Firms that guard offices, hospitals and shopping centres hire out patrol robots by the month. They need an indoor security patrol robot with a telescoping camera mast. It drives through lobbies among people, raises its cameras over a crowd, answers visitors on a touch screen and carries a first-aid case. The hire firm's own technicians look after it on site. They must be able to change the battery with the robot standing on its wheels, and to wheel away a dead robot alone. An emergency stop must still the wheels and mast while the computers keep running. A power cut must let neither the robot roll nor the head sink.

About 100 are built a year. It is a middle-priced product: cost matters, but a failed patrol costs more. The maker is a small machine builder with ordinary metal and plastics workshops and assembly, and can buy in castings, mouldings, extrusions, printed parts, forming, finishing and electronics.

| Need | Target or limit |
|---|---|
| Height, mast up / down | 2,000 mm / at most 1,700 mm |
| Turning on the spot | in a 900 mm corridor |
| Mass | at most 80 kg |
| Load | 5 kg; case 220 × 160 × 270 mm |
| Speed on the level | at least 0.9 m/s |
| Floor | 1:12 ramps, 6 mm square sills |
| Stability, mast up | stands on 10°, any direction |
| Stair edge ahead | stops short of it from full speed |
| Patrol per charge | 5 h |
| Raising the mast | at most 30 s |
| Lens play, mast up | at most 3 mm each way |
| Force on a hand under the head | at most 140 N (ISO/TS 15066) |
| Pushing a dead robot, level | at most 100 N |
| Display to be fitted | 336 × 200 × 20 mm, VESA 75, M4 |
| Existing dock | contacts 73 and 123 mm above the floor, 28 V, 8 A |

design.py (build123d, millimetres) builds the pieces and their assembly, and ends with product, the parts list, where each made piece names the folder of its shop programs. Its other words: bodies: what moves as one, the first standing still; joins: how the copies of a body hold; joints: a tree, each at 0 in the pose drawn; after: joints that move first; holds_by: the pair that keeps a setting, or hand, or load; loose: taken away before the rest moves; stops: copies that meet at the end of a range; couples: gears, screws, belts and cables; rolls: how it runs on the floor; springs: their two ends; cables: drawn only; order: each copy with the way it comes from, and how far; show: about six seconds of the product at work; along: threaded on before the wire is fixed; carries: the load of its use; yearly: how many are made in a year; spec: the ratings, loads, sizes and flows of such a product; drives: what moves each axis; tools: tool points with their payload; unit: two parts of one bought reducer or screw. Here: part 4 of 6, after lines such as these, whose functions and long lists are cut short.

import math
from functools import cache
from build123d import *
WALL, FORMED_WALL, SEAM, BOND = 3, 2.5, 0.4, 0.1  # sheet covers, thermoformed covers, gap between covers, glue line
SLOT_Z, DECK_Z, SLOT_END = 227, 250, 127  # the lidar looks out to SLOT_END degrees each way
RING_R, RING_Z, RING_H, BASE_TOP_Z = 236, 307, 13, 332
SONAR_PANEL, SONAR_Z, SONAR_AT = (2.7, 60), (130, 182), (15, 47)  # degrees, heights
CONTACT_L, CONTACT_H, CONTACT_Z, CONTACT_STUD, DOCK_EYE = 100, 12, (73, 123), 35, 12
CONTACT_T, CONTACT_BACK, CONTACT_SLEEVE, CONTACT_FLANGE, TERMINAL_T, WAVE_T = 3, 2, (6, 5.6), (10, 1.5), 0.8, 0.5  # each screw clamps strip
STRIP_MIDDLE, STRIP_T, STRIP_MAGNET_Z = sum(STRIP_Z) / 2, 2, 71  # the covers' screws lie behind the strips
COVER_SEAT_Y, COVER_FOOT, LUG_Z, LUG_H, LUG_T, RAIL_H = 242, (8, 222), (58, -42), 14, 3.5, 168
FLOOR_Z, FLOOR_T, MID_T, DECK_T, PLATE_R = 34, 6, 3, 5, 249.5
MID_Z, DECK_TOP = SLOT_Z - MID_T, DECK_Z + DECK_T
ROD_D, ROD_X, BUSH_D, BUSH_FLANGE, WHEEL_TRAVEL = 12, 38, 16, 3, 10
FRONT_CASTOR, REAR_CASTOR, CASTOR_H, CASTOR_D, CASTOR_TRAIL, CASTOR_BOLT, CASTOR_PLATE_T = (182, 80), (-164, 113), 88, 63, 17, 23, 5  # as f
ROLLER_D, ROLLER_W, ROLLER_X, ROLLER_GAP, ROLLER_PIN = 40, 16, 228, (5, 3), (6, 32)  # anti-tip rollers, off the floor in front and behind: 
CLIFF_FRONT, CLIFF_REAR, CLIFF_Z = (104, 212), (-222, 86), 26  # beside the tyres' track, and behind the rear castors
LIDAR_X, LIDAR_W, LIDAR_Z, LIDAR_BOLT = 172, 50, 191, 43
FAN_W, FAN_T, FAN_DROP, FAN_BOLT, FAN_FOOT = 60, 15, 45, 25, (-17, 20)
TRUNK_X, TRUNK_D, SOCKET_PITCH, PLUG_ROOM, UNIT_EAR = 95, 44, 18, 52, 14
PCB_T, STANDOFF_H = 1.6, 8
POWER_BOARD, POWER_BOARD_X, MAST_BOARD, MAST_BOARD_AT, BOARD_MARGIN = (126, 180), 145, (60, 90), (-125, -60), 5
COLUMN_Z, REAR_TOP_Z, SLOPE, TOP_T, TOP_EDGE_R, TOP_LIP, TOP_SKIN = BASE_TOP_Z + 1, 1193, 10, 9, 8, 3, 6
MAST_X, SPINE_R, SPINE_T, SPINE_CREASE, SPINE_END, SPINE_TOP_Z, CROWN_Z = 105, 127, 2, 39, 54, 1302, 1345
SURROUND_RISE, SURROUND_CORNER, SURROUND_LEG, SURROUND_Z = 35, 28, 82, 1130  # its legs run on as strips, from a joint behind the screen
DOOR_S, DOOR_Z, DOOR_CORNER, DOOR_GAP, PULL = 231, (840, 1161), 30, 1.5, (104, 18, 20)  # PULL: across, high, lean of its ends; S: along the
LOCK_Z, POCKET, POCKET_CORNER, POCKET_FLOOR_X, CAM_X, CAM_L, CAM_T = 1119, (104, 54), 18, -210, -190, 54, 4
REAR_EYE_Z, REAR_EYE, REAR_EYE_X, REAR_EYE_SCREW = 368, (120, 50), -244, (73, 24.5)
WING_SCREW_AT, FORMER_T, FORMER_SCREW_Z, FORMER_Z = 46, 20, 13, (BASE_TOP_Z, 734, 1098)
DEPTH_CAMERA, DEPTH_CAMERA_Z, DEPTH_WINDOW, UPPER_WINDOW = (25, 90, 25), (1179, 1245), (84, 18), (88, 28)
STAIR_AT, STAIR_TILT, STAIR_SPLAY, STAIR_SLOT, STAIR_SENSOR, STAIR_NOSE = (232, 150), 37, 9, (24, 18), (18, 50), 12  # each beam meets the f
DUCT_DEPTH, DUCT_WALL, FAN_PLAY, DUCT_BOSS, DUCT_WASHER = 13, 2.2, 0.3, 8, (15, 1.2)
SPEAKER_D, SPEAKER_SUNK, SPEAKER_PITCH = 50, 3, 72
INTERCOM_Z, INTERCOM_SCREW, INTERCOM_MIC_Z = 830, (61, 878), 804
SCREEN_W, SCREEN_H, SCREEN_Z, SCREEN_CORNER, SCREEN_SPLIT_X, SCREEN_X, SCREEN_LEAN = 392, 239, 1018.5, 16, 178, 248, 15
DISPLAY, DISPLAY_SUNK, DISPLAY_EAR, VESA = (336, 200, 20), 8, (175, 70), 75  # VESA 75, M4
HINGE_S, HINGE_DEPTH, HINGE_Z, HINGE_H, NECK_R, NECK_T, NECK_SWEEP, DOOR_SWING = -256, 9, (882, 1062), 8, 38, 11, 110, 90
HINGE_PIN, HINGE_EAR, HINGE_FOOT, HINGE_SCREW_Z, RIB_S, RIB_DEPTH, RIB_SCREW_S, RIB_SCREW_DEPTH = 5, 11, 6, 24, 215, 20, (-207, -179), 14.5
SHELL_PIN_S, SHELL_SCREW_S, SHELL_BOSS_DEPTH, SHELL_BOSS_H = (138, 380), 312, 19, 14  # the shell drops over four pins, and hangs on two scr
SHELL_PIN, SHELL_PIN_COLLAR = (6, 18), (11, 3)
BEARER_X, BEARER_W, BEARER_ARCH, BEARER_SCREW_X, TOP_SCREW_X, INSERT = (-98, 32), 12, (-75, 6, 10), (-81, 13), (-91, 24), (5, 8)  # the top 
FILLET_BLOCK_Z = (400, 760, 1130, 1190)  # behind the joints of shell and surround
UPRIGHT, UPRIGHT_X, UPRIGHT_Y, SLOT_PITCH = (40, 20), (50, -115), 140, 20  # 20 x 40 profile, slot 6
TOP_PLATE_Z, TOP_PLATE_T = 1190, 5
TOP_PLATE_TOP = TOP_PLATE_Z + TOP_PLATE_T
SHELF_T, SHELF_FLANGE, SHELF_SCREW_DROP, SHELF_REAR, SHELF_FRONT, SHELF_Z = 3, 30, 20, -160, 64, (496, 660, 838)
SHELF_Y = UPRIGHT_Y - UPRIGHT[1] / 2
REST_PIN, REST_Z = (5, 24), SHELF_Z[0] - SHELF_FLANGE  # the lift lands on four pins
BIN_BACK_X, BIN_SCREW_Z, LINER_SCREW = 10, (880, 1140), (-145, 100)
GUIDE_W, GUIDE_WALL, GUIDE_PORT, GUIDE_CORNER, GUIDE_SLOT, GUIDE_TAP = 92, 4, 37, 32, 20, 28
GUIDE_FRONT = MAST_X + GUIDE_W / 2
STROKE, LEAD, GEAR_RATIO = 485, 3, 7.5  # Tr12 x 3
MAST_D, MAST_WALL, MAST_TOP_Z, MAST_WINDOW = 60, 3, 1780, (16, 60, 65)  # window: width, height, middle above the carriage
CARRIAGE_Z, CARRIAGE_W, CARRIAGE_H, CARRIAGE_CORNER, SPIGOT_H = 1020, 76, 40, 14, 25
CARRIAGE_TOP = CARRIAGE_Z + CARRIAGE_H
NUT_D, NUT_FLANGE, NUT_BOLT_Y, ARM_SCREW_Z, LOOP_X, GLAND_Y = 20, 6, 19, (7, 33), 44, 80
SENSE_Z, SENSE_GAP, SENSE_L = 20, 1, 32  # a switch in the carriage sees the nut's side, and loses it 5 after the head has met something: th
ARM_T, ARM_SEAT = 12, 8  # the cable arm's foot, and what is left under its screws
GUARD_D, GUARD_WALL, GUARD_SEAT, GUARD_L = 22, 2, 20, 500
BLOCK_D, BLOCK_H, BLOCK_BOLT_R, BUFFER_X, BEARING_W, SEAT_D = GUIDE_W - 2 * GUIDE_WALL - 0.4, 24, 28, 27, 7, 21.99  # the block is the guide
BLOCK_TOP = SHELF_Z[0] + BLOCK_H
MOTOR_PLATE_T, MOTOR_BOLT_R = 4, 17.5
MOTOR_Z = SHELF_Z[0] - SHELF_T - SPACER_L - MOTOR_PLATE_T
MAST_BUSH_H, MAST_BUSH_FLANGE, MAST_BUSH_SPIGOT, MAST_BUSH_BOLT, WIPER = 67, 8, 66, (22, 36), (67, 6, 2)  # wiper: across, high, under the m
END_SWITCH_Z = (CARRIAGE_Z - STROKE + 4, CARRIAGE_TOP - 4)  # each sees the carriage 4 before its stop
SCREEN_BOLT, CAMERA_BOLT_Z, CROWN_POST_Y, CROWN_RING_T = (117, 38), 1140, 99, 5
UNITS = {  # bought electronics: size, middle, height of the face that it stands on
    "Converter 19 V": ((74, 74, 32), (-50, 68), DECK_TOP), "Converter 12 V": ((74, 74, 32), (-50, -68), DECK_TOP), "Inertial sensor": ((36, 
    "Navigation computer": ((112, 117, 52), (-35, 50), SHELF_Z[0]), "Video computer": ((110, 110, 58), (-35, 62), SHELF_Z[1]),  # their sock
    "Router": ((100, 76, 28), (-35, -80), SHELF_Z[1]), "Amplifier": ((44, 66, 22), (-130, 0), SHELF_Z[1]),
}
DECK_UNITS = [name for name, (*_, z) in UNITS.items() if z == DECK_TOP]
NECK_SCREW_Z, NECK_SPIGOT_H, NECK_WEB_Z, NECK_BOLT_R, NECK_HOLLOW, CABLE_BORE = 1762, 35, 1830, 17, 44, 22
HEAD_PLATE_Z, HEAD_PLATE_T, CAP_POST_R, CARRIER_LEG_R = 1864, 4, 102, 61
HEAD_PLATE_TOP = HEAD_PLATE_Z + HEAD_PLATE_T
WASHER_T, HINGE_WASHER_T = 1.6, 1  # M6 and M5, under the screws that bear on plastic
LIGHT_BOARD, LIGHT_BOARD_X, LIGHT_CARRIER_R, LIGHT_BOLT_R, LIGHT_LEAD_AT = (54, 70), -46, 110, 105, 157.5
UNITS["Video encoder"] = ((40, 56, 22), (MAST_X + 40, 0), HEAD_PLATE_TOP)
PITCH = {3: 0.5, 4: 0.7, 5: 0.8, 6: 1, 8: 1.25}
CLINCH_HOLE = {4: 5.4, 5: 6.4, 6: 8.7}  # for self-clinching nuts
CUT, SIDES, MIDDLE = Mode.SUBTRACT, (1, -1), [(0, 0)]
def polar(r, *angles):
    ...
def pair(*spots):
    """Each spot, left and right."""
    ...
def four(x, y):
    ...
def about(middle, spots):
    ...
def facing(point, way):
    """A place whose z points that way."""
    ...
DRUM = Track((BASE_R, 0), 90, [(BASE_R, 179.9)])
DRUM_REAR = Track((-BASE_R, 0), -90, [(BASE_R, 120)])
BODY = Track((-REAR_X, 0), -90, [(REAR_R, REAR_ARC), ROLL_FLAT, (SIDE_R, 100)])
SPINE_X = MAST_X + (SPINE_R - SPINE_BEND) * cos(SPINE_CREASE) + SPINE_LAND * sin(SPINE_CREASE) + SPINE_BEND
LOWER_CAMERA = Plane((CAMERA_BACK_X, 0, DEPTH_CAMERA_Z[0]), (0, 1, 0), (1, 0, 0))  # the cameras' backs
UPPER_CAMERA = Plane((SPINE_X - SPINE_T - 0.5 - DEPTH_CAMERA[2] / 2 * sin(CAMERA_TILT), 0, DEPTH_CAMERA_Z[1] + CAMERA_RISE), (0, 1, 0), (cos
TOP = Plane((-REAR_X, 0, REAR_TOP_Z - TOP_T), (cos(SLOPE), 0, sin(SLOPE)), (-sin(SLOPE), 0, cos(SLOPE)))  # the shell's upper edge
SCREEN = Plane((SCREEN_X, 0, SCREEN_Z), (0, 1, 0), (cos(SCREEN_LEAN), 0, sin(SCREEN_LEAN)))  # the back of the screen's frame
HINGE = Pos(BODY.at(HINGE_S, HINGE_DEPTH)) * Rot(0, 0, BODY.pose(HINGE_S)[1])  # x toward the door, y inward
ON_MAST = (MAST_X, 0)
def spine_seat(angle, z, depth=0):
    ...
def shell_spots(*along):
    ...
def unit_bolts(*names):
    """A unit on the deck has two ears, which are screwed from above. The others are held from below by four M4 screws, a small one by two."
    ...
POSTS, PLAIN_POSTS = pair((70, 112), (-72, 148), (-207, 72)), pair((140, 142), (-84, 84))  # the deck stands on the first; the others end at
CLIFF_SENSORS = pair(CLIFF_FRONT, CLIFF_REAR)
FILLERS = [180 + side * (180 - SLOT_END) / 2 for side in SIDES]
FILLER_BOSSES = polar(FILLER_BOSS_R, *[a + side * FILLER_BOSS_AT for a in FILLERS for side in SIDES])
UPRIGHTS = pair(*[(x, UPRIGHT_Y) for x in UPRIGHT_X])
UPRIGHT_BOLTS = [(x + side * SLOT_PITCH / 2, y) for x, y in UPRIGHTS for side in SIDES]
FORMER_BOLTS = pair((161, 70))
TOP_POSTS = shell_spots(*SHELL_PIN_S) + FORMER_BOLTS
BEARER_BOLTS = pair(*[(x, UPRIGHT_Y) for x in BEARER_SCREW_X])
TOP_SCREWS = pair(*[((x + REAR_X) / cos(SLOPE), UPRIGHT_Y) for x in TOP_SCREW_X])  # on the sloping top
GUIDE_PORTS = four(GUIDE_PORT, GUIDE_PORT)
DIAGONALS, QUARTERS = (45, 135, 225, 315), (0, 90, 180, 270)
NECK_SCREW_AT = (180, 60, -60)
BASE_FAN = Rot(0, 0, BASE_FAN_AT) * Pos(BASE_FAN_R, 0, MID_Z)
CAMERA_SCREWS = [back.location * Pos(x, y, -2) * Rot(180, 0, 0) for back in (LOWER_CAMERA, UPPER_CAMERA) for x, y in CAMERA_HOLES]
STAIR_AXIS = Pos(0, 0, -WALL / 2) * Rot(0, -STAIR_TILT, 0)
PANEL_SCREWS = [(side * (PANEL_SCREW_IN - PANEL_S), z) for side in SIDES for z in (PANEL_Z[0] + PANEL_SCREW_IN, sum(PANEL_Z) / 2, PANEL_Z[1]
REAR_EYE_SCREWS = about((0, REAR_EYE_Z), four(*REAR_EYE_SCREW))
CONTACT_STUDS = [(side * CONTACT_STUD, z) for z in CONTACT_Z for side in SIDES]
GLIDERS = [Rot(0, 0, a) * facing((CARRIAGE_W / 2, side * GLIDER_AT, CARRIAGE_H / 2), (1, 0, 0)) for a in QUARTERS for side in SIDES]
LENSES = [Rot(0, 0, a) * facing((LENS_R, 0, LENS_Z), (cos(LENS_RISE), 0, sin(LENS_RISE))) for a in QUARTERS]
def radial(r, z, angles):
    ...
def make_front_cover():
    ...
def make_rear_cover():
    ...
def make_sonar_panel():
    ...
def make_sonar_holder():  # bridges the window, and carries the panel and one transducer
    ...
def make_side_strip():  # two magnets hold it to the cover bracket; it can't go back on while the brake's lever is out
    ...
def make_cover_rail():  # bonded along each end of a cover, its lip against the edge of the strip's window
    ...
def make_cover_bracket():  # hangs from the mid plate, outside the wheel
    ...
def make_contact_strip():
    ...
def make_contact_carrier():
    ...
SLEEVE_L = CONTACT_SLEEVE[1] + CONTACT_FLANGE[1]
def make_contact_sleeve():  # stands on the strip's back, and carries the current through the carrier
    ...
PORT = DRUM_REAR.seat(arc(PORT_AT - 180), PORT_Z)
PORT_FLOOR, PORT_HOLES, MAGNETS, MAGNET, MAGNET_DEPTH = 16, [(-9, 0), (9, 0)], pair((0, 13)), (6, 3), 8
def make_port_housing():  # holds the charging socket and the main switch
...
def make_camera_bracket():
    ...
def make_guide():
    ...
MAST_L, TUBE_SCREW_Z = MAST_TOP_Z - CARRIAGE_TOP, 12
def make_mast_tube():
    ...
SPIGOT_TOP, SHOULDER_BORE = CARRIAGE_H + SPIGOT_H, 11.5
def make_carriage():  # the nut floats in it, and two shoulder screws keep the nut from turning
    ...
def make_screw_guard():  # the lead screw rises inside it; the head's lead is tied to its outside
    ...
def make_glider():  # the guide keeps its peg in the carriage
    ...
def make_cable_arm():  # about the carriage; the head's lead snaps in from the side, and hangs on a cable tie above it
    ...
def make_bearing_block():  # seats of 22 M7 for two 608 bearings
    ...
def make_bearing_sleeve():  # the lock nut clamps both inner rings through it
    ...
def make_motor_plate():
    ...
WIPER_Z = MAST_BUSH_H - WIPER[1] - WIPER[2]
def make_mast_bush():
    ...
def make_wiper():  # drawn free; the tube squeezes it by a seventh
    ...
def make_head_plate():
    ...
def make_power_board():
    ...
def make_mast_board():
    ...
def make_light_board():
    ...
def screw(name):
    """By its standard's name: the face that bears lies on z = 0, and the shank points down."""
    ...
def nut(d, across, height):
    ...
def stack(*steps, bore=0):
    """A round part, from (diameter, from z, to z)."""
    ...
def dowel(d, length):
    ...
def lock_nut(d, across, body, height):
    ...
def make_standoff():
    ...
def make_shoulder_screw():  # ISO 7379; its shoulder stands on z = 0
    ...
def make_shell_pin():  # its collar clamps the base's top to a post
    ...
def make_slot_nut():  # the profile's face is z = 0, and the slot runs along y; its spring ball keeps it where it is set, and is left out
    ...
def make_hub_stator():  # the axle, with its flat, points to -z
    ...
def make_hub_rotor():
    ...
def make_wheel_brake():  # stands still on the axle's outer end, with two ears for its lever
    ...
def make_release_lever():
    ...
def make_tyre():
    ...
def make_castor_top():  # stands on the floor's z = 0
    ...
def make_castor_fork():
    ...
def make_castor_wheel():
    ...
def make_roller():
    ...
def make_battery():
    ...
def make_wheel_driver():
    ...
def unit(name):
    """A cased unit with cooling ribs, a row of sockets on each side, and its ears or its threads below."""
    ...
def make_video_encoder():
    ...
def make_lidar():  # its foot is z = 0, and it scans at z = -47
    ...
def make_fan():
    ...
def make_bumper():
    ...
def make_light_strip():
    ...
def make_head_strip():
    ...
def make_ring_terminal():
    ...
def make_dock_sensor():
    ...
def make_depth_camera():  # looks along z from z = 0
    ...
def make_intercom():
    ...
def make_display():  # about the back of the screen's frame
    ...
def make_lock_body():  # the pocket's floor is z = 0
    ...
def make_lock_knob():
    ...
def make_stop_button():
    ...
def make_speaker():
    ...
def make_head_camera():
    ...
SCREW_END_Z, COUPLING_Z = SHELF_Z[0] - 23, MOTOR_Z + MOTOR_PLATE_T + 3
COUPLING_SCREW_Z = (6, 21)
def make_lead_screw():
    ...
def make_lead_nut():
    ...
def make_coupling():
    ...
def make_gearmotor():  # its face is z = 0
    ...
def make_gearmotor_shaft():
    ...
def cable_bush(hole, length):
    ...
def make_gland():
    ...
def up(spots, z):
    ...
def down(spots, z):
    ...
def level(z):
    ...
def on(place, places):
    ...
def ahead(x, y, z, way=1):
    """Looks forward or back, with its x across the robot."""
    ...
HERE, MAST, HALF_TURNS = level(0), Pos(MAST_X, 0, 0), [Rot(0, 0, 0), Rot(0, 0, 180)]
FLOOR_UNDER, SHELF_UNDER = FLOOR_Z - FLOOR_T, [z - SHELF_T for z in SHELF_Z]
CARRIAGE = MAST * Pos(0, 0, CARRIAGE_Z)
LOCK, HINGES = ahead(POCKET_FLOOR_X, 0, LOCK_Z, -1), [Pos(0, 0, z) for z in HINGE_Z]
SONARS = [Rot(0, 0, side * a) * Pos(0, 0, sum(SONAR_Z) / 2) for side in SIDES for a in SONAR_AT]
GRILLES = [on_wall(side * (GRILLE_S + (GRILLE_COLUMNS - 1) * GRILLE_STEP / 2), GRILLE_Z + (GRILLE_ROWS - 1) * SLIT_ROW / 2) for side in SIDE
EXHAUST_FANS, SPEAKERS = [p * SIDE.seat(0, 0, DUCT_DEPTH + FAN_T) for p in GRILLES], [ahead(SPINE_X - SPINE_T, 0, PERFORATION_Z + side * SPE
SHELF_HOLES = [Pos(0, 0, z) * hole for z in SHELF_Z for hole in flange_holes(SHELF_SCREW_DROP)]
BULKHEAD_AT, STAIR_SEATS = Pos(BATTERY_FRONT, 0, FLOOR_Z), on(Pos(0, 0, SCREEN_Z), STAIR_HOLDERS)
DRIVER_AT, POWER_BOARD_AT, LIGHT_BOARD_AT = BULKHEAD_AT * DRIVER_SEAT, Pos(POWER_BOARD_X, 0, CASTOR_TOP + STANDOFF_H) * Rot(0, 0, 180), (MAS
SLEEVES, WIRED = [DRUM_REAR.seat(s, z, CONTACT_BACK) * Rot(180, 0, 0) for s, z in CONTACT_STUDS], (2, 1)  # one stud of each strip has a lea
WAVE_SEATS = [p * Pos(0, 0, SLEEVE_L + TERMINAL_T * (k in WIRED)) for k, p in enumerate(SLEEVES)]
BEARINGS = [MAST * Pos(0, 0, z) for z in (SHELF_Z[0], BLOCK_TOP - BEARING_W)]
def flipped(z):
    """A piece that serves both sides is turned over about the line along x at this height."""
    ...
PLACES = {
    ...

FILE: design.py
    "Power board": [POWER_BOARD_AT], "Mast board": up([MAST_BOARD_AT], SHELF_Z[0] + STANDOFF_H), "Light board": up([LIGHT_BOARD_AT], HEAD_PLATE_TOP + STANDOFF_H),
    "Cliff sensor": up(CLIFF_SENSORS, CLIFF_Z), "Cliff sensor nut": up(CLIFF_SENSORS, FLOOR_Z),
    "Fan bracket": [BASE_FAN], "Fan": [BASE_FAN * ahead(0, 0, -FAN_DROP), *EXHAUST_FANS], "Fan screw": on(BASE_FAN * Pos(FAN_T, 0, 0), FAN_SCREWS),
    "Fan nut": [BASE_FAN * Pos(-2, 0, 0) * p * Rot(180, 0, 0) for p in FAN_SCREWS], "Fan bracket screw": on(BASE_FAN, down(pair(FAN_FOOT), -2)),
    "Fan duct": GRILLES, "Duct washer": [p * FAN_KEEPER for p in GRILLES], "Duct screw": [p * FAN_KEEPER * Pos(0, 0, DUCT_WASHER[1]) for p in GRILLES],
    "Deck spacer": up(POSTS, SLOT_Z), "Deck screw": up(POSTS, DECK_TOP),
    "Lidar": down([(LIDAR_X, 0)], LIDAR_Z), "Lidar screw": down(about((LIDAR_X, 0), LIDAR_SCREWS), LIDAR_Z - 2),
    "Lidar bracket": down([(LIDAR_X, 0)], MID_Z), "Lidar bracket screw": down(pair((LIDAR_X, LIDAR_BOLT)), MID_Z - 2),
    **{name: up([middle], z) for name, (_, middle, z) in UNITS.items()},
    "Deck unit screw": up(unit_bolts(*DECK_UNITS), DECK_TOP + 3),
    "Shelf unit screw": down(unit_bolts("Navigation computer"), SHELF_UNDER[0]) + down(unit_bolts("Video computer", "Router", "Amplifier"), SHELF_UNDER[1]),
    "Encoder screw": down(unit_bolts("Video encoder"), HEAD_PLATE_Z),
    "Slot filler": [Rot(0, 0, a) * Pos(0, 0, SLOT_Z) for a in FILLERS], "Filler screw": up(FILLER_BOSSES, DECK_TOP),
    "Top post": up(TOP_POSTS, DECK_TOP), "Upright": up(UPRIGHTS, DECK_TOP), "Foot screw": down(UPRIGHT_BOLTS + TOP_POSTS, DECK_Z),
    "Sonar panel": flipped(sum(SONAR_Z) / 2), "Sonar holder": SONARS, "Ultrasonic sensor": [p * DRUM.seat(0, 0, BOND) for p in SONARS],
    "Side strip": HALF_TURNS, "Cover bracket": HALF_TURNS, "Cover bracket screw": down(four(*COVER_FOOT), MID_Z - WALL),
    "Cover rail": [turn * Pos(0, 0, STRIP_MIDDLE) * flip for turn in HALF_TURNS for flip in flipped(0)],
    "Cover screw": [turn * facing((0, COVER_SEAT_Y + LUG_T, STRIP_MIDDLE + side * z), (0, 1, 0)) for turn in HALF_TURNS for z in LUG_Z for side in SIDES],
    "Contact strip": up(MIDDLE, CONTACT_Z[0]) + up(MIDDLE, CONTACT_Z[1]), "Contact screw": [DRUM_REAR.seat(s, z, CONTACT_BACK - CONTACT_T) for s, z in CONTACT_STUDS],
    "Contact sleeve": SLEEVES, "Ring terminal": [SLEEVES[k] * Pos(0, 0, SLEEVE_L) for k in WIRED], "Contact washer": WAVE_SEATS, "Contact nut": [p * Pos(0, 0, WAVE_T) for p in WAVE_SEATS],
    "Dock sensor": [DRUM_REAR.seat(0, sum(CONTACT_Z) / 2, WALL + 5)],
    "Charging socket": [PORT * Pos(*PORT_HOLES[0], -PORT_FLOOR)], "Main switch": [PORT * Pos(*PORT_HOLES[1], -PORT_FLOOR)],
    "Port nut": [PORT * Pos(x, y, -PORT_FLOOR - 4) * Rot(180, 0, 30) for x, y in PORT_HOLES],
    "Lift shelf": level(SHELF_Z[0]), "Computer shelf": level(SHELF_Z[1]), "Bin shelf": level(SHELF_Z[2]), "Bin floor": level(SHELF_Z[2]), "Bin floor screw": up(pair(LINER_SCREW), SHELF_Z[2] + WALL),
    "Shelf screw": [p * Pos(0, 0, UPRIGHT[1]) for p in SHELF_HOLES], "Shelf nut": [p * Pos(0, 0, -SHELF_T) * Rot(180, 0, 0) for p in SHELF_HOLES],
    "Rest pin": [Pos(0, 0, REST_Z) * p * Pos(0, 0, UPRIGHT[1] - REST_PIN[1]) for p in flange_holes(0)] + [facing((UPRIGHT_X[1], SHELF_Y, z), (0, 1, 0)) for z in HINGE_REST_Z],
    "Bin screw": [facing((SLOT_X, side * (SHELF_Y - WALL), z), (0, -side, 0)) for z in BIN_SCREW_Z for side in SIDES],
    "Slot nut": [Plane((SLOT_X, side * SHELF_Y, z), (1, 0, 0), (0, -side, 0)).location for z in BIN_SCREW_Z for side in SIDES]
    + [Plane((SLOT_X, HINGE_FOOT_Y, z + side * HINGE_SCREW_Z), (1, 0, 0), (0, 1, 0)).location for z in HINGE_Z for side in SIDES],
    "Magnet": on(PORT, down(MAGNETS, -MAGNET_DEPTH) + up(MAGNETS, -MAGNET_DEPTH)) + [turn * facing((0, COVER_SEAT_Y, STRIP_MIDDLE + side * STRIP_MAGNET_Z), (0, 1, 0)) for turn in HALF_TURNS for side in SIDES],
    "Trunk bush": up([(TRUNK_X, 0)], SLOT_Z) + up([(TRUNK_X, 0)], DECK_TOP), "Cable bush": up([MOTOR_WAY], SHELF_Z[0]) + up([ON_MAST], HEAD_PLATE_TOP),
    "Cable gland": up([(LOOP_X, GLAND_Y)], SHELF_Z[2]), "Gland nut": down([(LOOP_X, GLAND_Y)], SHELF_UNDER[2]),
    "Top plate": level(TOP_PLATE_Z), "Top plate screw": up(UPRIGHT_BOLTS, TOP_PLATE_TOP), "Shell nut": down(shell_spots(SHELL_SCREW_S), TOP_PLATE_Z), "Antenna": up(ANTENNAS, TOP_PLATE_TOP),
    "Top bearer": up(pair((0, UPRIGHT_Y)), 0), "Bearer screw": down(BEARER_BOLTS, TOP_PLATE_Z), "Top insert": on(TOP.location, up(TOP_SCREWS, TOP_T - TOP_SKIN)), "Top screw": on(TOP.location, up(TOP_SCREWS, TOP_T)),

    "Guide": up([ON_MAST], SHELF_Z[0]), "Guide screw": on(MAST, down(GUIDE_PORTS, SHELF_UNDER[0]) + up(GUIDE_PORTS, TOP_PLATE_TOP)),
    "Bearing block": up([ON_MAST], SHELF_Z[0]), "Bearing outer ring": BEARINGS, "Bearing inner ring": BEARINGS, "Bearing sleeve": up([ON_MAST], SHELF_Z[0] + BEARING_W),
    "Mast buffer": on(MAST, up(polar(BUFFER_X, 0, 180), BLOCK_TOP)), "Lock nut": down([ON_MAST], SHELF_Z[0]), "Spacer": on(MAST, up(polar(BLOCK_BOLT_R, *DIAGONALS), MOTOR_Z + MOTOR_PLATE_T)),
    "Coupling": up([ON_MAST], COUPLING_Z), "Coupling screw": on(MAST, radial(9.5, COUPLING_Z + COUPLING_SCREW_Z[0], [0]) + radial(8.5, COUPLING_Z + COUPLING_SCREW_Z[1], [0])),
    "Motor plate": up([ON_MAST], MOTOR_Z), "Gearmotor": up([ON_MAST], MOTOR_Z), "Gearmotor shaft": up([ON_MAST], MOTOR_Z),
    "Motor screw": on(MAST, up(polar(MOTOR_BOLT_R, *QUARTERS), MOTOR_Z + MOTOR_PLATE_T)), "Motor plate screw": on(MAST, down(polar(BLOCK_BOLT_R, *DIAGONALS), MOTOR_Z)),
    "Lead nut": [CARRIAGE], "Carriage": [CARRIAGE], "Cable arm": [CARRIAGE], "Glider": on(CARRIAGE, GLIDERS), "Shoulder screw": on(CARRIAGE, up(pair((0, NUT_BOLT_Y)), 0)),
    "Screw guard": on(CARRIAGE, level(SPIGOT_TOP - GUARD_SEAT)), "Stop buffer": on(MAST, down(four(*MAST_BUSH_BOLT), CARRIAGE_TOP + STOP_BUFFER)),
    "Arm screw": on(CARRIAGE, [facing((-CARRIAGE_W / 2 - ARM_SEAT, 0, z), (-1, 0, 0)) for z in ARM_SCREW_Z]),
    "Lift-off switch": [CARRIAGE * ahead(-NUT_D / 2 - SENSE_GAP, 0, SENSE_Z, -1)], "Lift-off nut": [CARRIAGE * ahead(-CARRIAGE_W / 2, 0, SENSE_Z, -1)],
    "Mast tube": up([ON_MAST], CARRIAGE_TOP), "Tube screw": on(MAST, radial(MAST_D / 2, CARRIAGE_TOP + TUBE_SCREW_Z, DIAGONALS)), "Neck screw": on(MAST, radial(MAST_D / 2, NECK_SCREW_Z, NECK_SCREW_AT)),
    "End switch": [facing((MAST_X, -CARRIAGE_W / 2 - 1, z), (0, -1, 0)) for z in END_SWITCH_Z], "End switch nut": [facing((MAST_X, -GUIDE_W / 2, z), (0, -1, 0)) for z in END_SWITCH_Z],
    "Mast bush": up([ON_MAST], TOP_PLATE_TOP), "Wiper": up([ON_MAST], TOP_PLATE_TOP + WIPER_Z),
    "Mast stop": on(MAST, up(four(*MAST_BUSH_BOLT), CARRIAGE_TOP + STOP_BUFFER)), "Bush screw": on(MAST, up(four(*MAST_BUSH_BOLT), TOP_PLATE_TOP + MAST_BUSH_FLANGE)),
    "Spine former": [Pos(0, 0, z) for z in FORMER_Z], "Former foot screw": up(FORMER_BOLTS, FORMER_Z[0] + FORMER_T + WASHER_T),
    "Former screw": [ahead(GUIDE_FRONT + 16, side * GUIDE_TAP, z + FORMER_T / 2) for z in FORMER_Z[1:] for side in SIDES],
    "Spine screw": [spine_seat(side * WING_SCREW_AT, z + FORMER_SCREW_Z) for z in FORMER_Z for side in SIDES],
    "Intercom": [ahead(SPINE_X - SPINE_T, 0, INTERCOM_Z)], "Intercom screw": [ahead(SPINE_X, side * INTERCOM_SCREW[0], INTERCOM_SCREW[1]) for side in SIDES],
    "Depth camera": [*(back.offset(DEPTH_CAMERA[0]).location for back in (LOWER_CAMERA, UPPER_CAMERA)), ahead(REAR_CAMERA_X, 0, REAR_EYE_Z, -1)],
    "Camera screw": CAMERA_SCREWS, "Camera bracket screw": [ahead(GUIDE_FRONT + 2, side * GUIDE_TAP, CAMERA_BOLT_Z) for side in SIDES],
    "Screen frame": [SCREEN.location], "Display": [SCREEN.location], "Screen band": level(SCREEN_Z), "Stair holder": STAIR_SEATS, "Stair sensor": [p * STAIR_AXIS * Pos(0, 0, STAIR_NOSE) for p in STAIR_SEATS],
    **dict.fromkeys(("Screen wing", "Wing lap", "Wing cleat"), on(Pos(0, 0, SCREEN_Z), flipped(0))),
    "Display screw": on(SCREEN.location, down(four(*DISPLAY_EAR), -2)), "VESA screw": on(DISPLAY_BACK.location, down(four(VESA / 2, VESA / 2), -2)),
    "Screen bracket": SCREEN_BRACKETS, "Screen bracket screw": [p for bracket in SCREEN_BRACKETS for p in on(bracket, SCREEN_BOLTS)],
    "Shell boss": [on_wall(side * s, z) for s, z in (*((s, BASE_TOP_Z + SHELL_PIN_COLLAR[1] + 1.5) for s in SHELL_PIN_S), (SHELL_SCREW_S, TOP_PLATE_TOP)) for side in SIDES],
    "Shell pin": up(shell_spots(*SHELL_PIN_S), BASE_TOP_Z), "Shell screw": up(shell_spots(SHELL_SCREW_S), TOP_PLATE_TOP + SHELL_BOSS_H + WASHER_T),
    "Washer": up(FORMER_BOLTS, FORMER_Z[0] + FORMER_T) + up(shell_spots(SHELL_SCREW_S), TOP_PLATE_TOP + SHELL_BOSS_H) + up(CROWN_POSTS, SPINE_TOP_Z + SEAM + CROWN_RING_T),
    "Fillet block": [Pos(0, 0, z) * turn for z in FILLET_BLOCK_Z for turn in flipped(0)], "Speaker pod": SPEAKERS, "Speaker": [p * Pos(0, 0, -SPEAKER_SUNK) for p in SPEAKERS],
    "Spine strip": flipped((COLUMN_Z + SURROUND_Z - SEAM) / 2), "Cove strip": flipped((COLUMN_Z + COVE_TOP_Z) / 2), "Panel tab": [BODY.seat(s, z) * BODY.seat(0, 0).inverse() for s, z in PANEL_SCREWS],
    "Rear bezel screw": [BODY.seat(s, z) for s, z in REAR_EYE_SCREWS], "Panel screw": [BODY.seat(s, z) for s, z in PANEL_SCREWS],
    "Panel nut": [BODY.seat(s, z, TAB_DEPTH + WALL + 0.05) * Rot(180, 0, 0) for s, z in PANEL_SCREWS],
    "Hinge block": HINGES, "Hinge screw": [p * q * Pos(0, 0, HINGE_WASHER_T) for p in HINGES for q in HINGE_SCREWS], "Hinge washer": [p * q for p in HINGES for q in HINGE_SCREWS],
    "Door rib": level(HINGE_Z[0] - 1.5 * HINGE_H) + level(HINGE_Z[1] + HINGE_H / 2), "Rib screw": down(rib_screws(), HINGE_Z[0] - 1.5 * HINGE_H) + up(rib_screws(), HINGE_Z[1] + 1.5 * HINGE_H),
    "Hinge arm": [p * HINGE for p in HINGES], "Hinge pin": [p * Pos(0, 0, -15) * HINGE for p in HINGES], "Door stop": level(sum(DOOR_Z) / 2),
    "Lock body": [LOCK], "Lock knob": [LOCK], "Lock body nut": on(LOCK, down(MIDDLE, -3)), "Lock cam": [ahead(CAM_X, 0, LOCK_Z)], "Cam screw": [ahead(CAM_X + CAM_T + 1, 0, LOCK_Z)], "Cam washer": [ahead(CAM_X + CAM_T, 0, LOCK_Z)],
    "Column top": [TOP.location], "Stop button": [STOP_BUTTON], "Stop button nut": on(STOP_BUTTON, down(MIDDLE, -TOP_SKIN)),
    "Crown ring": up([ON_MAST], SPINE_TOP_Z + SEAM), "Crown post": up(CROWN_POSTS, TOP_PLATE_TOP), "Crown screw": up(CROWN_POSTS, SPINE_TOP_Z + SEAM + CROWN_RING_T + WASHER_T) + down(CROWN_POSTS, TOP_PLATE_Z),
    "Head plate": up([ON_MAST], HEAD_PLATE_Z), "Neck bolt": on(MAST, down(polar(NECK_BOLT_R, *DIAGONALS), NECK_WEB_Z)), "Cap post": [MAST * Rot(0, 0, a) for a in QUARTERS],
    "Head screw": on(MAST, down(polar(CARRIER_LEG_R, *DIAGONALS) + polar(CAP_POST_R, *QUARTERS) + polar(LIGHT_BOLT_R, *DIAGONALS), HEAD_PLATE_Z)), "Head camera": on(MAST, LENSES),
    **dict.fromkeys(("Lead screw", "Dish", "Head neck", "Head bowl", "Head light ring", "Head cap", "Dome", "Camera carrier", "Light carrier", "Head strip"), [MAST]),
}

STANDARD = {  # metal threads get medium thread locker; those into plastic, the panel's and the covers' go in dry
    "Strut screw": "ISO4762 M6x80", "Roller screw": "ISO4762 M5x25", "Castor screw": "ISO7380 M5x8", "Floor screw": "ISO7380 M6x16", "Axle screw": "ISO4026 M8x16", "Mid plate screw": "ISO7380 M6x16", "Cage screw": "ISO4762 M5x8",
    "Driver screw": "ISO7380 M4x8", "Board screw": "ISO4762 M3x6", "Fan screw": "ISO4762 M4x25", "Fan bracket screw": "ISO7380 M3x5", "Deck screw": "ISO4762 M6x45", "Lidar screw": "ISO4762 M3x6",
    "Lidar bracket screw": "ISO7380 M4x5", "Deck unit screw": "ISO7380 M4x8", "Shelf unit screw": "ISO7380 M4x8", "Encoder screw": "ISO7380 M4x10", "Filler screw": "TAPPING 3.5x16", "Foot screw": "ISO7380 M6x20",
    "Cover screw": "ISO7380 M4x8", "Contact screw": "ISO10642 M3x16", "Bin floor screw": "ISO7380 M3x6", "Shelf screw": "ISO7380 M5x30", "Top plate screw": "ISO7380 M6x20", "Guide screw": "ISO4762 M5x16",
    "Coupling screw": "ISO4026 M4x6", "Motor screw": "ISO4762 M4x10", "Motor plate screw": "ISO4762 M6x60", "Arm screw": "ISO4762 M4x16", "Tube screw": "ISO7380 M4x10",
    "Neck screw": "ISO7380 M4x8", "Bush screw": "ISO4762 M4x20", "Former foot screw": "ISO4762 M6x35", "Former screw": "ISO4762 M4x20", "Spine screw": "TAPPING 3.5x13", "Intercom screw": "ISO7380 M4x8",
    "Camera screw": "ISO7380 M3x5", "Camera bracket screw": "ISO4762 M4x6", "Display screw": "TAPPING 2.9x9.5", "VESA screw": "ISO7380 M4x8", "Screen bracket screw": "ISO4762 M4x6", "Shell screw": "ISO7380 M6x25",
    "Rear bezel screw": "TAPPING 2.9x13", "Panel screw": "ISO7380 M4x10", "Cam screw": "ISO4762 M4x8", "Crown screw": "ISO7380 M6x16", "Neck bolt": "ISO4762 M4x40", "Head screw": "TAPPING 3.5x16",
    "Hinge screw": "ISO7380 M5x12", "Rib screw": "ISO4762 M5x16", "Bin screw": "ISO7380 M5x8", "Fork screw": "ISO4762 M5x12", "Cover bracket screw": "ISO7380 M4x6", "Duct screw": "TAPPING 3.5x13",
    "Bearer screw": "TAPPING 3.5x16", "Top screw": "ISO10642 M4x12",
}


def placed(name, piece=None):
    """All copies of a piece; one that isn't listed is drawn where it stands."""
    piece = screw(STANDARD[name]) if piece is None else piece
    return [place * piece for place in PLACES.get(name, HERE)]


if __name__ == "__main__":
    assembly = Compound(children=[
        *placed("Floor plate", make_floor_plate()),  # Floor plate
        *placed("Castor plate", make_castor_plate()),  # Castor plate
        *placed("Rear castor plate", make_rear_castor_plate()),  # Rear castor plate
        *placed("Castor spacer", make_castor_spacer()),  # Castor spacer
        *placed("Spacer", make_spacer()),  # Spacer
        *placed("Post", make_post()),  # Post
        *placed("Guide rod", make_guide_rod()),  # Guide rod
        *placed("Slider", make_slider()),  # Slider
        *placed("Slider bush", make_slider_bush()),  # Slider bush
        *placed("Wheel spring", make_wheel_spring()),  # Wheel spring
        *placed("Bump stop", make_bump_stop()),  # Bump stop
        *placed("Roll bar", make_roll_bar()),  # Roll bar
        *placed("Bar fork", make_bar_fork()),  # Bar fork
        *placed("Battery pad", make_battery_pad()),  # Battery pad
        *placed("Battery cage", make_battery_cage()),  # Battery cage
        *placed("Bulkhead", make_bulkhead()),  # Bulkhead
        *placed("Battery stop", make_battery_stop()),  # Battery stop
        *placed("Roller fork", make_roller_fork()),  # Roller fork
        *placed("Power board", make_power_board()),  # Power board
        *placed("Fan bracket", make_fan_bracket()),  # Fan bracket
        *placed("Mid plate", make_mid_plate()),  # Mid plate
        *placed("Deck spacer", make_deck_spacer()),  # Deck spacer
        *placed("Deck", make_deck()),  # Deck
        *placed("Lidar bracket", make_lidar_bracket()),  # Lidar bracket
        *placed("Slot filler", make_slot_filler()),  # Slot filler
        *placed("Top post", make_top_post()),  # Top post
        *placed("Front cover", make_front_cover()),  # Front cover
        *placed("Sonar panel", make_sonar_panel()),  # Sonar panel
        *placed("Sonar holder", make_sonar_holder()),  # Sonar holder
        *placed("Cover rail", make_cover_rail()),  # Cover rail
        *placed("Cover bracket", make_cover_bracket()),  # Cover bracket
        *placed("Rear cover", make_rear_cover()),  # Rear cover
        *placed("Side strip", make_side_strip()),  # Side strip
        *placed("Contact carrier", make_contact_carrier()),  # Contact carrier
        *placed("Contact strip", make_contact_strip()),  # Contact strip
        *placed("Contact sleeve", make_contact_sleeve()),  # Contact sleeve
        *placed("Port housing", make_port_housing()),  # Port housing
        *placed("Port flap", make_port_flap()),  # Port flap
        *placed("Collar", make_collar()),  # Collar
        *placed("Base light ring", make_base_light_ring()),  # Base light ring
        *placed("Base top", make_base_top()),  # Base top
        *placed("Upright", make_upright()),  # Upright
        *placed("Lift shelf", make_lift_shelf()),  # Lift shelf
        *placed("Computer shelf", make_computer_shelf()),  # Computer shelf
        *placed("Bin shelf", make_bin_shelf()),  # Bin shelf
        *placed("Bin wall", make_bin_wall()),  # Bin wall
        *placed("Bin floor", make_bin_floor()),  # Bin floor
        *placed("Top plate", make_top_plate()),  # Top plate
        *placed("Mast board", make_mast_board()),  # Mast board
        *placed("Guide", make_guide()),  # Guide
        *placed("Bearing block", make_bearing_block()),  # Bearing block
        *placed("Bearing sleeve", make_bearing_sleeve()),  # Bearing sleeve
        *placed("Motor plate", make_motor_plate()),  # Motor plate
        *placed("Carriage", make_carriage()),  # Carriage
        *placed("Glider", make_glider()),  # Glider
        *placed("Cable arm", make_cable_arm()),  # Cable arm
        *placed("Screw guard", make_screw_guard()),  # Screw guard
        *placed("Mast tube", make_mast_tube()),  # Mast tube
        *placed("Mast bush", make_mast_bush()),  # Mast bush
        *placed("Wiper", make_wiper()),  # Wiper
        *placed("Mast stop", make_mast_stop()),  # Mast stop
        *placed("Spine former", make_spine_former()),  # Spine former
        *placed("Spine panel", make_spine_panel()),  # Spine panel
        *placed("Camera bracket", make_camera_bracket()),  # Camera bracket
        *placed("Screen bracket", make_screen_bracket()),  # Screen bracket
        *placed("Screen frame", make_screen_frame()),  # Screen frame
        *placed("Screen band", make_screen_band()),  # Screen band
        *placed("Screen wing", make_screen_wing()),  # Screen wing
        *placed("Wing lap", make_wing_lap()),  # Wing lap
        *placed("Wing cleat", make_wing_cleat()),  # Wing cleat
        *placed("Stair holder", make_stair_holder()),  # Stair holder
        *placed("Column shell", make_column_shell()),  # Column shell
        *placed("Surround", make_surround()),  # Surround
        *placed("Spine strip", make_spine_strip()),  # Spine strip
        *placed("Cove strip", make_cove_strip()),  # Cove strip
        *placed("Fillet block", make_fillet_block()),  # Fillet block
        *placed("Shell boss", make_shell_boss()),  # Shell boss
        *placed("Speaker pod", make_speaker_pod()),  # Speaker pod
        *placed("Fan duct", make_fan_duct()),  # Fan duct
        *placed("Rear bezel", make_rear_bezel()),  # Rear bezel
        *placed("Panel tab", make_panel_tab()),  # Panel tab
        *placed("Service panel", make_service_panel()),  # Service panel
        *placed("Door", make_door()),  # Door
        *placed("Lock pocket", make_lock_pocket()),  # Lock pocket
        *placed("Lock cam", make_lock_cam()),  # Lock cam
        *placed("Lock keeper", make_lock_keeper()),  # Lock keeper
        *placed("Door stop", make_door_stop()),  # Door stop
        *placed("Hinge block", make_hinge_block()),  # Hinge block
        *placed("Hinge arm", make_hinge_arm()),  # Hinge arm
        *placed("Door rib", make_door_rib()),  # Door rib
        *placed("Column top", make_column_top()),  # Column top
        *placed("Top bearer", make_top_bearer()),  # Top bearer
        *placed("Crown", make_crown()),  # Crown
        *placed("Crown ring", make_crown_ring()),  # Crown ring
        *placed("Crown post", make_crown_post()),  # Crown post
        *placed("Dish", make_dish()),  # Dish
        *placed("Head neck", make_head_neck()),  # Head neck
        *placed("Head plate", make_head_plate()),  # Head plate
        *placed("Light board", make_light_board()),  # Light board
        *placed("Light carrier", make_light_carrier()),  # Light carrier
        *placed("Head bowl", make_head_bowl()),  # Head bowl
        *placed("Head light ring", make_head_light_ring()),  # Head light ring
        *placed("Head cap", make_head_cap()),  # Head cap
        *placed("Cap post", make_cap_post()),  # Cap post
        *placed("Camera carrier", make_camera_carrier()),  # Camera carrier
        *placed("Dome", make_dome()),  # Dome
        *placed("Castor top", make_castor_top()),  # Castor top
        *placed("Castor fork", make_castor_fork()),  # Castor fork
        *placed("Castor wheel", make_castor_wheel()),  # Castor wheel
        *placed("Roller", make_roller()),  # Roller
        *placed("Roller pin", dowel(*ROLLER_PIN)),  # Roller pin
        *placed("Droop buffer", stack((22, 0, 15), bore=ROD_D - 0.2)),  # Droop buffer
        *placed("Hub motor stator", make_hub_stator()),  # Hub motor stator
        *placed("Hub motor rotor", make_hub_rotor()),  # Hub motor rotor
        *placed("Tyre", make_tyre()),  # Tyre
        *placed("Wheel brake", make_wheel_brake()),  # Wheel brake
        *placed("Release lever", make_release_lever()),  # Release lever
        *placed("Battery", make_battery()),  # Battery
        *placed("Wheel driver", make_wheel_driver()),  # Wheel driver
        *placed("Standoff", make_standoff()),  # Standoff
        *placed("Cliff sensor", stack((12, 0, 30), (9, 30, 34))),  # Cliff sensor
        *placed("Cliff sensor nut", nut(12, 18, 6)),  # Cliff sensor nut
        *placed("Fan", make_fan()),  # Fan
        *placed("Lidar", make_lidar()),  # Lidar
        *placed("Converter 19 V", unit("Converter 19 V")),  # Converter 19 V
        *placed("Converter 12 V", unit("Converter 12 V")),  # Converter 12 V
        *placed("Inertial sensor", unit("Inertial sensor")),  # Inertial sensor
        *placed("Navigation computer", unit("Navigation computer")),  # Navigation computer
        *placed("Video computer", unit("Video computer")),  # Video computer
        *placed("Router", unit("Router")),  # Router
        *placed("Amplifier", unit("Amplifier")),  # Amplifier
        *placed("Video encoder", make_video_encoder()),  # Video encoder
        *placed("Ultrasonic sensor", stack((16, -17, 0))),  # Ultrasonic sensor
        *placed("Bumper", make_bumper()),  # Bumper
        *placed("Ring terminal", make_ring_terminal()),  # Ring terminal
        *placed("Contact washer", stack((7, 0, WAVE_T), bore=3.2)),  # Contact washer
        *placed("Contact nut", nut(3, 5.5, 2.4)),  # Contact nut
        *placed("Dock sensor", make_dock_sensor()),  # Dock sensor
        *placed("Charging socket", stack((15, 0, 5), (12, -14, 0), bore=4)),  # Charging socket
        *placed("Main switch", stack((15, 0, 2), (9, 2, 4), (12, -14, 0))),  # Main switch
        *placed("Port nut", nut(12, 14, 3)),  # Port nut
        *placed("Light strip", make_light_strip()),  # Light strip
        *placed("Head strip", make_head_strip()),  # Head strip
        *placed("Stair sensor", stack((STAIR_SENSOR[0], 0, STAIR_SENSOR[1]))),  # Stair sensor
        *placed("Magnet", stack((MAGNET[0], 0, MAGNET[1]))),  # Magnet
        *placed("Washer", stack((12, 0, WASHER_T), bore=6.4)),  # Washer
        *placed("Trunk bush", cable_bush(TRUNK_D, MID_T)),  # Trunk bush
        *placed("Cable bush", cable_bush(CABLE_BORE, SHELF_T)),  # Cable bush
        *placed("Rod washer", stack((18, 0, WASHER_T), bore=6.4)),  # Rod washer
        *placed("Rest pin", dowel(*REST_PIN)),  # Rest pin
        *placed("Cable gland", make_gland()),  # Cable gland
        *placed("Shell pin", make_shell_pin()),  # Shell pin
        *placed("Shell nut", stack((CLINCH_HOLE[6], -0.9, 0), (11, 0, 4), bore=6)),  # Shell nut
        *placed("Top insert", stack((INSERT[0], -INSERT[1], 0), bore=4)),  # Top insert
        *placed("Duct washer", stack((DUCT_WASHER[0], 0, DUCT_WASHER[1]), bore=4.3)),  # Duct washer
        *placed("Antenna", stack((46, 0, 10), (40, 10, 14))),  # Antenna
        *placed("Bearing outer ring", stack((22, 0, 7), bore=13)),  # Bearing outer ring
        *placed("Bearing inner ring", stack((12.5, 0, 7), bore=8)),  # Bearing inner ring
        *placed("Mast buffer", stack((4, -8, 0), (14, 0, 15))),  # Mast buffer
        *placed("Stop buffer", stack((4, -8, 0), (STOP_BUFFER, 0, STOP_BUFFER))),  # Stop buffer
        *placed("Lock nut", lock_nut(8, 13, 6.8, 9.2)),  # Lock nut
        *placed("Fan nut", lock_nut(4, 7, 3.2, 5)),  # Fan nut
        *placed("Coupling", make_coupling()),  # Coupling
        *placed("Gearmotor", make_gearmotor()),  # Gearmotor
        *placed("Gearmotor shaft", make_gearmotor_shaft()),  # Gearmotor shaft
        *placed("Lead screw", make_lead_screw()),  # Lead screw
        *placed("Lead nut", make_lead_nut()),  # Lead nut
        *placed("Shoulder screw", make_shoulder_screw()),  # Shoulder screw
        *placed("End switch", stack((8, 0, 28), (6, 28, 32))),  # End switch
        *placed("End switch nut", nut(8, 13, 4)),  # End switch nut
        *placed("Lift-off switch", stack((8, 0, SENSE_L))),  # Lift-off switch
        *placed("Lift-off nut", nut(8, 13, 4)),  # Lift-off nut
        *placed("Intercom", make_intercom()),  # Intercom
        *placed("Depth camera", make_depth_camera()),  # Depth camera
        *placed("Display", make_display()),  # Display
        *placed("Speaker", make_speaker()),  # Speaker
        *placed("Hinge pin", stack((HINGE_PIN, 0, 30))),  # Hinge pin
        *placed("Hinge washer", stack((10, 0, HINGE_WASHER_T), bore=5.3)),  # Hinge washer
        *placed("Panel nut", stack((CLINCH_HOLE[4], -0.9, 0), (7.9, 0, 2), bore=4)),  # Panel nut
        *placed("Driver nut", stack((CLINCH_HOLE[4], -0.9, 0), (7.9, 0, 2), bore=4)),  # Driver nut
        *placed("Slot nut", make_slot_nut()),  # Slot nut
        *placed("Shelf nut", stack((CLINCH_HOLE[5], -0.9, 0), (8.7, 0, 2), bore=5)),  # Shelf nut
        *placed("Gland nut", nut(12, 15, 2.8)),  # Gland nut
        *placed("Lock body", make_lock_body()),  # Lock body
        *placed("Lock knob", make_lock_knob()),  # Lock knob
        *placed("Lock body nut", nut(19, 23, 4)),  # Lock body nut
        *placed("Cam washer", stack((12, 0, 1), bore=4.3)),  # Cam washer
        *placed("Stop button", make_stop_button()),  # Stop button
        *placed("Stop button nut", nut(22, 27, 5)),  # Stop button nut
        *placed("Head camera", make_head_camera()),  # Head camera
        *placed("Strut screw"),  # Strut screw
        *placed("Roller screw"),  # Roller screw
        *placed("Fork screw"),  # Fork screw
        *placed("Castor screw"),  # Castor screw
        *placed("Floor screw"),  # Floor screw
        *placed("Axle screw"),  # Axle screw
        *placed("Mid plate screw"),  # Mid plate screw
        *placed("Cage screw"),  # Cage screw
        *placed("Driver screw"),  # Driver screw
        *placed("Board screw"),  # Board screw
        *placed("Fan screw"),  # Fan screw
        *placed("Fan bracket screw"),  # Fan bracket screw
        *placed("Deck screw"),  # Deck screw
        *placed("Lidar screw"),  # Lidar screw
        *placed("Lidar bracket screw"),  # Lidar bracket screw
        *placed("Deck unit screw"),  # Deck unit screw
        *placed("Shelf unit screw"),  # Shelf unit screw
        *placed("Encoder screw"),  # Encoder screw
        *placed("Filler screw"),  # Filler screw
        *placed("Foot screw"),  # Foot screw
        *placed("Cover screw"),  # Cover screw
        *placed("Cover bracket screw"),  # Cover bracket screw
        *placed("Duct screw"),  # Duct screw
        *placed("Contact screw"),  # Contact screw
        *placed("Bin floor screw"),  # Bin floor screw
        *placed("Shelf screw"),  # Shelf screw
        *placed("Bin screw"),  # Bin screw
        *placed("Top plate screw"),  # Top plate screw
        *placed("Guide screw"),  # Guide screw
        *placed("Coupling screw"),  # Coupling screw
        *placed("Motor screw"),  # Motor screw
        *placed("Motor plate screw"),  # Motor plate screw
        *placed("Arm screw"),  # Arm screw
        *placed("Tube screw"),  # Tube screw
        *placed("Neck screw"),  # Neck screw
        *placed("Bush screw"),  # Bush screw
        *placed("Former foot screw"),  # Former foot screw
        *placed("Former screw"),  # Former screw
        *placed("Spine screw"),  # Spine screw
        *placed("Intercom screw"),  # Intercom screw
        *placed("Camera screw"),  # Camera screw
        *placed("Camera bracket screw"),  # Camera bracket screw
        *placed("Display screw"),  # Display screw
        *placed("VESA screw"),  # VESA screw
        *placed("Screen bracket screw"),  # Screen bracket screw
        *placed("Shell screw"),  # Shell screw
        *placed("Bearer screw"),  # Bearer screw
        *placed("Top screw"),  # Top screw
        *placed("Rear bezel screw"),  # Rear bezel screw
        *placed("Panel screw"),  # Panel screw
        *placed("Cam screw"),  # Cam screw
        *placed("Crown screw"),  # Crown screw
        *placed("Neck bolt"),  # Neck bolt
        *placed("Head screw"),  # Head screw
        *placed("Hinge screw"),  # Hinge screw
        *placed("Rib screw"),  # Rib screw
    ])


# ---- The product
def every(*names):
    return [f"{name}-{k + 1}" for name in names for k in range(len(PLACES.get(name, HERE)))]


def some(name, *numbers):
    return [f"{name}-{k}" for k in numbers]


def put(copies, way, travel=60):
    return {"put": every(copies) if isinstance(copies, str) and copies[0] != "@" else [copies] if isinstance(copies, str) else copies, "from": [round(v, 5) for v in way], "travel": travel}


def fit(name, *numbers, travel=70, way=1):
    """Steps that bring each copy along its own axis; those that are parallel go in together."""
    ways = {}
    for k in numbers or range(1, len(PLACES[name]) + 1):
        ways.setdefault(tuple(round(way * v, 5) + 0 for v in Plane(PLACES[name][k - 1]).z_dir), []).append(f"{name}-{k}")
    return [put(copies, axis, travel) for axis, copies in ways.items()]


def inside(name, seats, travel=30):
    """Steps that bring pieces up to the inside of a wall."""
    return [put([f"{name}-{k}"], -Plane(seat).z_dir, travel) for k, seat in seats]


def group(name, first, *steps):
    return {"group": name, "steps": [{"put": first if isinstance(first, list) else [f"{first}-1"]}, *steps]}

def roller_steps(k, fork):
    return [group(f"roller {k}", fork, put([f"Roller-{k}"], BELOW), *fit("Roller pin", k)), put(f"@roller {k}", ABOVE), *fit("Roller screw", 2 * k - 1, 2 * k)]


def joins(how, name, *others):
    """Each copy of name with one other copy, or with the others in turn."""
    return [[copy, others[k % len(others)], how] for k, copy in enumerate(every(name))]


def female(d, spots, z0, z1, pitch=None):
    return [{"male": False, "d": d, "pitch": pitch or PITCH[d], "from": [x, y, z0], "to": [x, y, z1]} for x, y in spots]


def male(d, z0, z1, pitch=None):
    return [{"male": True, "d": d, "pitch": pitch or PITCH[d], "from": [0, 0, z0], "to": [0, 0, z1]}]


def bought(name, finish, grams, threads=(), **words):
    return {"bought": name, "finish": finish, "grams": grams, **({"threads": list(threads)} if threads else {}), **words}


def cased(name, what, finish, grams):
    middle = UNITS[name][1]
    return {name: bought(what, finish, grams, [] if name in DECK_UNITS else female(4, about((-middle[0], -middle[1]), unit_bolts(name)), 0, 8))}


ABOVE, BELOW, FRONT, REAR, LEFT, RIGHT = (0, 0, 1), (0, 0, -1), (1, 0, 0), (-1, 0, 0), (0, 1, 0), (0, -1, 0)
HUB_MOTOR = "brushless hub motor 6.5 inch 24 V 150 W with 1024 line encoder and spring-applied brake 5 N m with latching hand release and its microswitch"
CASTOR, LEAD_SCREW, CAM_LOCK = f"swivel castor {CASTOR_D} mm 60 kg", "lead screw Tr12x3 with machined end and flange nut", "quarter-turn cam lock 19 mm with knob and detents"
GEARMOTOR = f"DC gear motor 42 mm 24 V 30 W {GEAR_RATIO}:1 with encoder"
SIDE_NAMES, END_NAMES, CASTOR_NAMES = ("left", "right"), ("front", "rear"), ("front left", "front right", "rear left", "rear right")

PIECES = {
    "Floor plate": {"folder": "floor_plate", "material": "mild steel S235", "finish": "zinc steel"},
    "Castor plate": {"folder": "castor_plate", "material": "mild steel S235", "finish": "zinc steel"},
    "Rear castor plate": {"folder": "rear_castor_plate", "material": "mild steel S235", "finish": "zinc steel"},
    "Castor spacer": {"folder": "castor_spacer", "material": "aluminium 6061-T6", "finish": "aluminium"},
    "Spacer": {"folder": "spacer", "material": "aluminium 6061-T6", "finish": "aluminium"},
    "Post": {"folder": "post", "material": "aluminium 6061-T6", "finish": "aluminium"},
    "Guide rod": {"folder": "guide_rod", "material": "stainless steel 303", "finish": "stainless steel"},
    "Slider": {"folder": "slider", "material": "aluminium 6061-T6", "finish": "aluminium"},
    "Slider bush": {"folder": "slider_bush", "material": "acetal (POM)", "finish": "white plastic"},
    "Wheel spring": {"folder": "wheel_spring", "material": "spring steel", "finish": "blackened steel"},
    "Bump stop": {"folder": "bump_stop", "material": "acetal (POM)", "finish": "black plastic"},
    "Roll bar": {"folder": "roll_bar", "material": "spring steel", "finish": "blackened steel"},
    "Bar fork": {"folder": "bar_fork", "material": "PA12", "finish": "white plastic"},
    "Battery pad": {"folder": "battery_pad", "material": "foam", "finish": "black foam"},
    "Battery cage": {"folder": "battery_cage", "material": "steel DC01", "finish": "zinc steel"},
    "Bulkhead": {"folder": "bulkhead", "material": "steel DC01", "finish": "zinc steel"},
    "Battery stop": {"folder": "battery_stop", "material": "aluminium 6061-T6", "finish": "aluminium"},
    "Roller fork": {"folder": "roller_fork", "material": "aluminium 6061-T6", "finish": "aluminium"},
    "Power board": {"folder": "power_board", "material": "FR4", "finish": "green plastic"},
    "Fan bracket": {"folder": "fan_bracket", "material": "steel DC01", "finish": "zinc steel"},
    "Mid plate": {"folder": "mid_plate", "material": "aluminium 5052-H32", "finish": "black paint"},
    "Deck spacer": {"folder": "deck_spacer", "material": "aluminium 6061-T6", "finish": "#1b1b1d aluminium"},
    "Deck": {"folder": "deck", "material": "aluminium 5052-H32", "finish": "black paint"},
    "Lidar bracket": {"folder": "lidar_bracket", "material": "steel DC01", "finish": "zinc steel"},
    "Slot filler": {"folder": "slot_filler", "material": "PA12", "finish": "white paint"},
    "Top post": {"folder": "top_post", "material": "aluminium 6061-T6", "finish": "aluminium"},
    "Front cover": {"folder": "front_cover", "material": "ABS", "finish": "white plastic"},
    "Sonar panel": {"folder": "sonar_panel", "material": "ABS", "finish": "white plastic"},
    "Sonar holder": {"folder": "sonar_holder", "material": "PA12", "finish": "white plastic"},
    "Cover rail": {"folder": "cover_rail", "material": "PA12", "finish": "white plastic"},
    "Cover bracket": {"folder": "cover_bracket", "material": "steel DC01", "finish": "zinc steel"},
    "Rear cover": {"folder": "rear_cover", "material": "ABS", "finish": "white plastic"},
    "Side strip": {"folder": "side_strip", "material": "PA12", "finish": "#3a3b3e paint"},
    "Contact carrier": {"folder": "contact_carrier", "material": "PA12", "finish": "white plastic"},
    "Contact strip": {"folder": "contact_strip", "material": "brass C260", "finish": "brass"},
    "Contact sleeve": {"folder": "contact_sleeve", "material": "brass C360", "finish": "tin"},
    "Port housing": {"folder": "port_housing", "material": "PA12", "finish": "white plastic"},
    "Port flap": {"folder": "port_flap", "material": "PA12", "finish": "white paint"},
    "Collar": {"folder": "collar", "material": "ABS", "finish": "white plastic"},
    "Base light ring": {"folder": "base_light_ring", "material": "acrylic", "finish": "#8fd0ff plastic"},
    "Base top": {"folder": "base_top", "material": "ABS", "finish": "white plastic"},
    "Upright": {"folder": "upright", "material": "aluminium 6063-T6", "finish": "aluminium"},
    "Lift shelf": {"folder": "lift_shelf", "material": "steel DC01", "finish": "zinc steel"},
    "Computer shelf": {"folder": "computer_shelf", "material": "aluminium 5052-H32", "finish": "aluminium"},
    "Bin shelf": {"folder": "bin_shelf", "material": "aluminium 5052-H32", "finish": "aluminium"},
    "Bin wall": {"folder": "bin_wall", "material": "ABS", "finish": "black plastic"},
    "Bin floor": {"folder": "bin_floor", "material": "ABS", "finish": "black plastic"},
    "Top plate": {"folder": "top_plate", "material": "aluminium 5052-H32", "finish": "aluminium"},
    "Mast board": {"folder": "mast_board", "material": "FR4", "finish": "green plastic"},
    "Guide": {"folder": "guide", "material": "aluminium 6063-T6", "finish": "aluminium"},
    "Bearing block": {"folder": "bearing_block", "material": "aluminium 6061-T6", "finish": "aluminium"},
    "Bearing sleeve": {"folder": "bearing_sleeve", "material": "stainless steel 303", "finish": "stainless steel"},
    "Motor plate": {"folder": "motor_plate", "material": "mild steel S235", "finish": "zinc steel"},
    "Carriage": {"folder": "carriage", "material": "aluminium 6061-T6", "finish": "aluminium"},
    "Glider": {"folder": "glider", "material": "acetal (POM)", "finish": "white plastic"},
    "Cable arm": {"folder": "cable_arm", "material": "PA12", "finish": "white plastic"},
    "Screw guard": {"folder": "screw_guard", "material": "aluminium 6063-T6", "finish": "aluminium"},
    "Mast tube": {"folder": "mast_tube", "material": "aluminium 6063-T6", "finish": "#1b1b1d aluminium"},
    "Mast bush": {"folder": "mast_bush", "material": "acetal (POM)", "finish": "black plastic"},
    "Wiper": {"folder": "wiper", "material": "felt", "finish": "black felt"},
    "Mast stop": {"folder": "mast_stop", "material": "aluminium 6061-T6", "finish": "aluminium"},
    "Spine former": {"folder": "spine_former", "material": "ABS", "finish": "black plastic"},
    "Spine panel": {"folder": "spine_panel", "material": "aluminium 5052-H32", "finish": "black paint"},
    "Camera bracket": {"folder": "camera_bracket", "material": "steel DC01", "finish": "zinc steel"},
    "Screen bracket": {"folder": "screen_bracket", "material": "steel DC01", "finish": "zinc steel"},
    "Screen frame": {"folder": "screen_frame", "material": "ABS", "finish": "black plastic"},
    "Screen band": {"folder": "screen_band", "material": "ABS", "finish": "black plastic"},
    "Screen wing": {"folder": "screen_wing", "material": "ABS", "finish": "white plastic"},
    "Wing lap": {"folder": "wing_lap", "material": "PA12", "finish": "white plastic"},
    "Wing cleat": {"folder": "wing_cleat", "material": "PA12", "finish": "white plastic"},
    "Stair holder": {"folder": "stair_holder", "material": "PA12", "finish": "black plastic"},
    "Column shell": {"folder": "column_shell", "material": "ABS", "finish": "white plastic"},
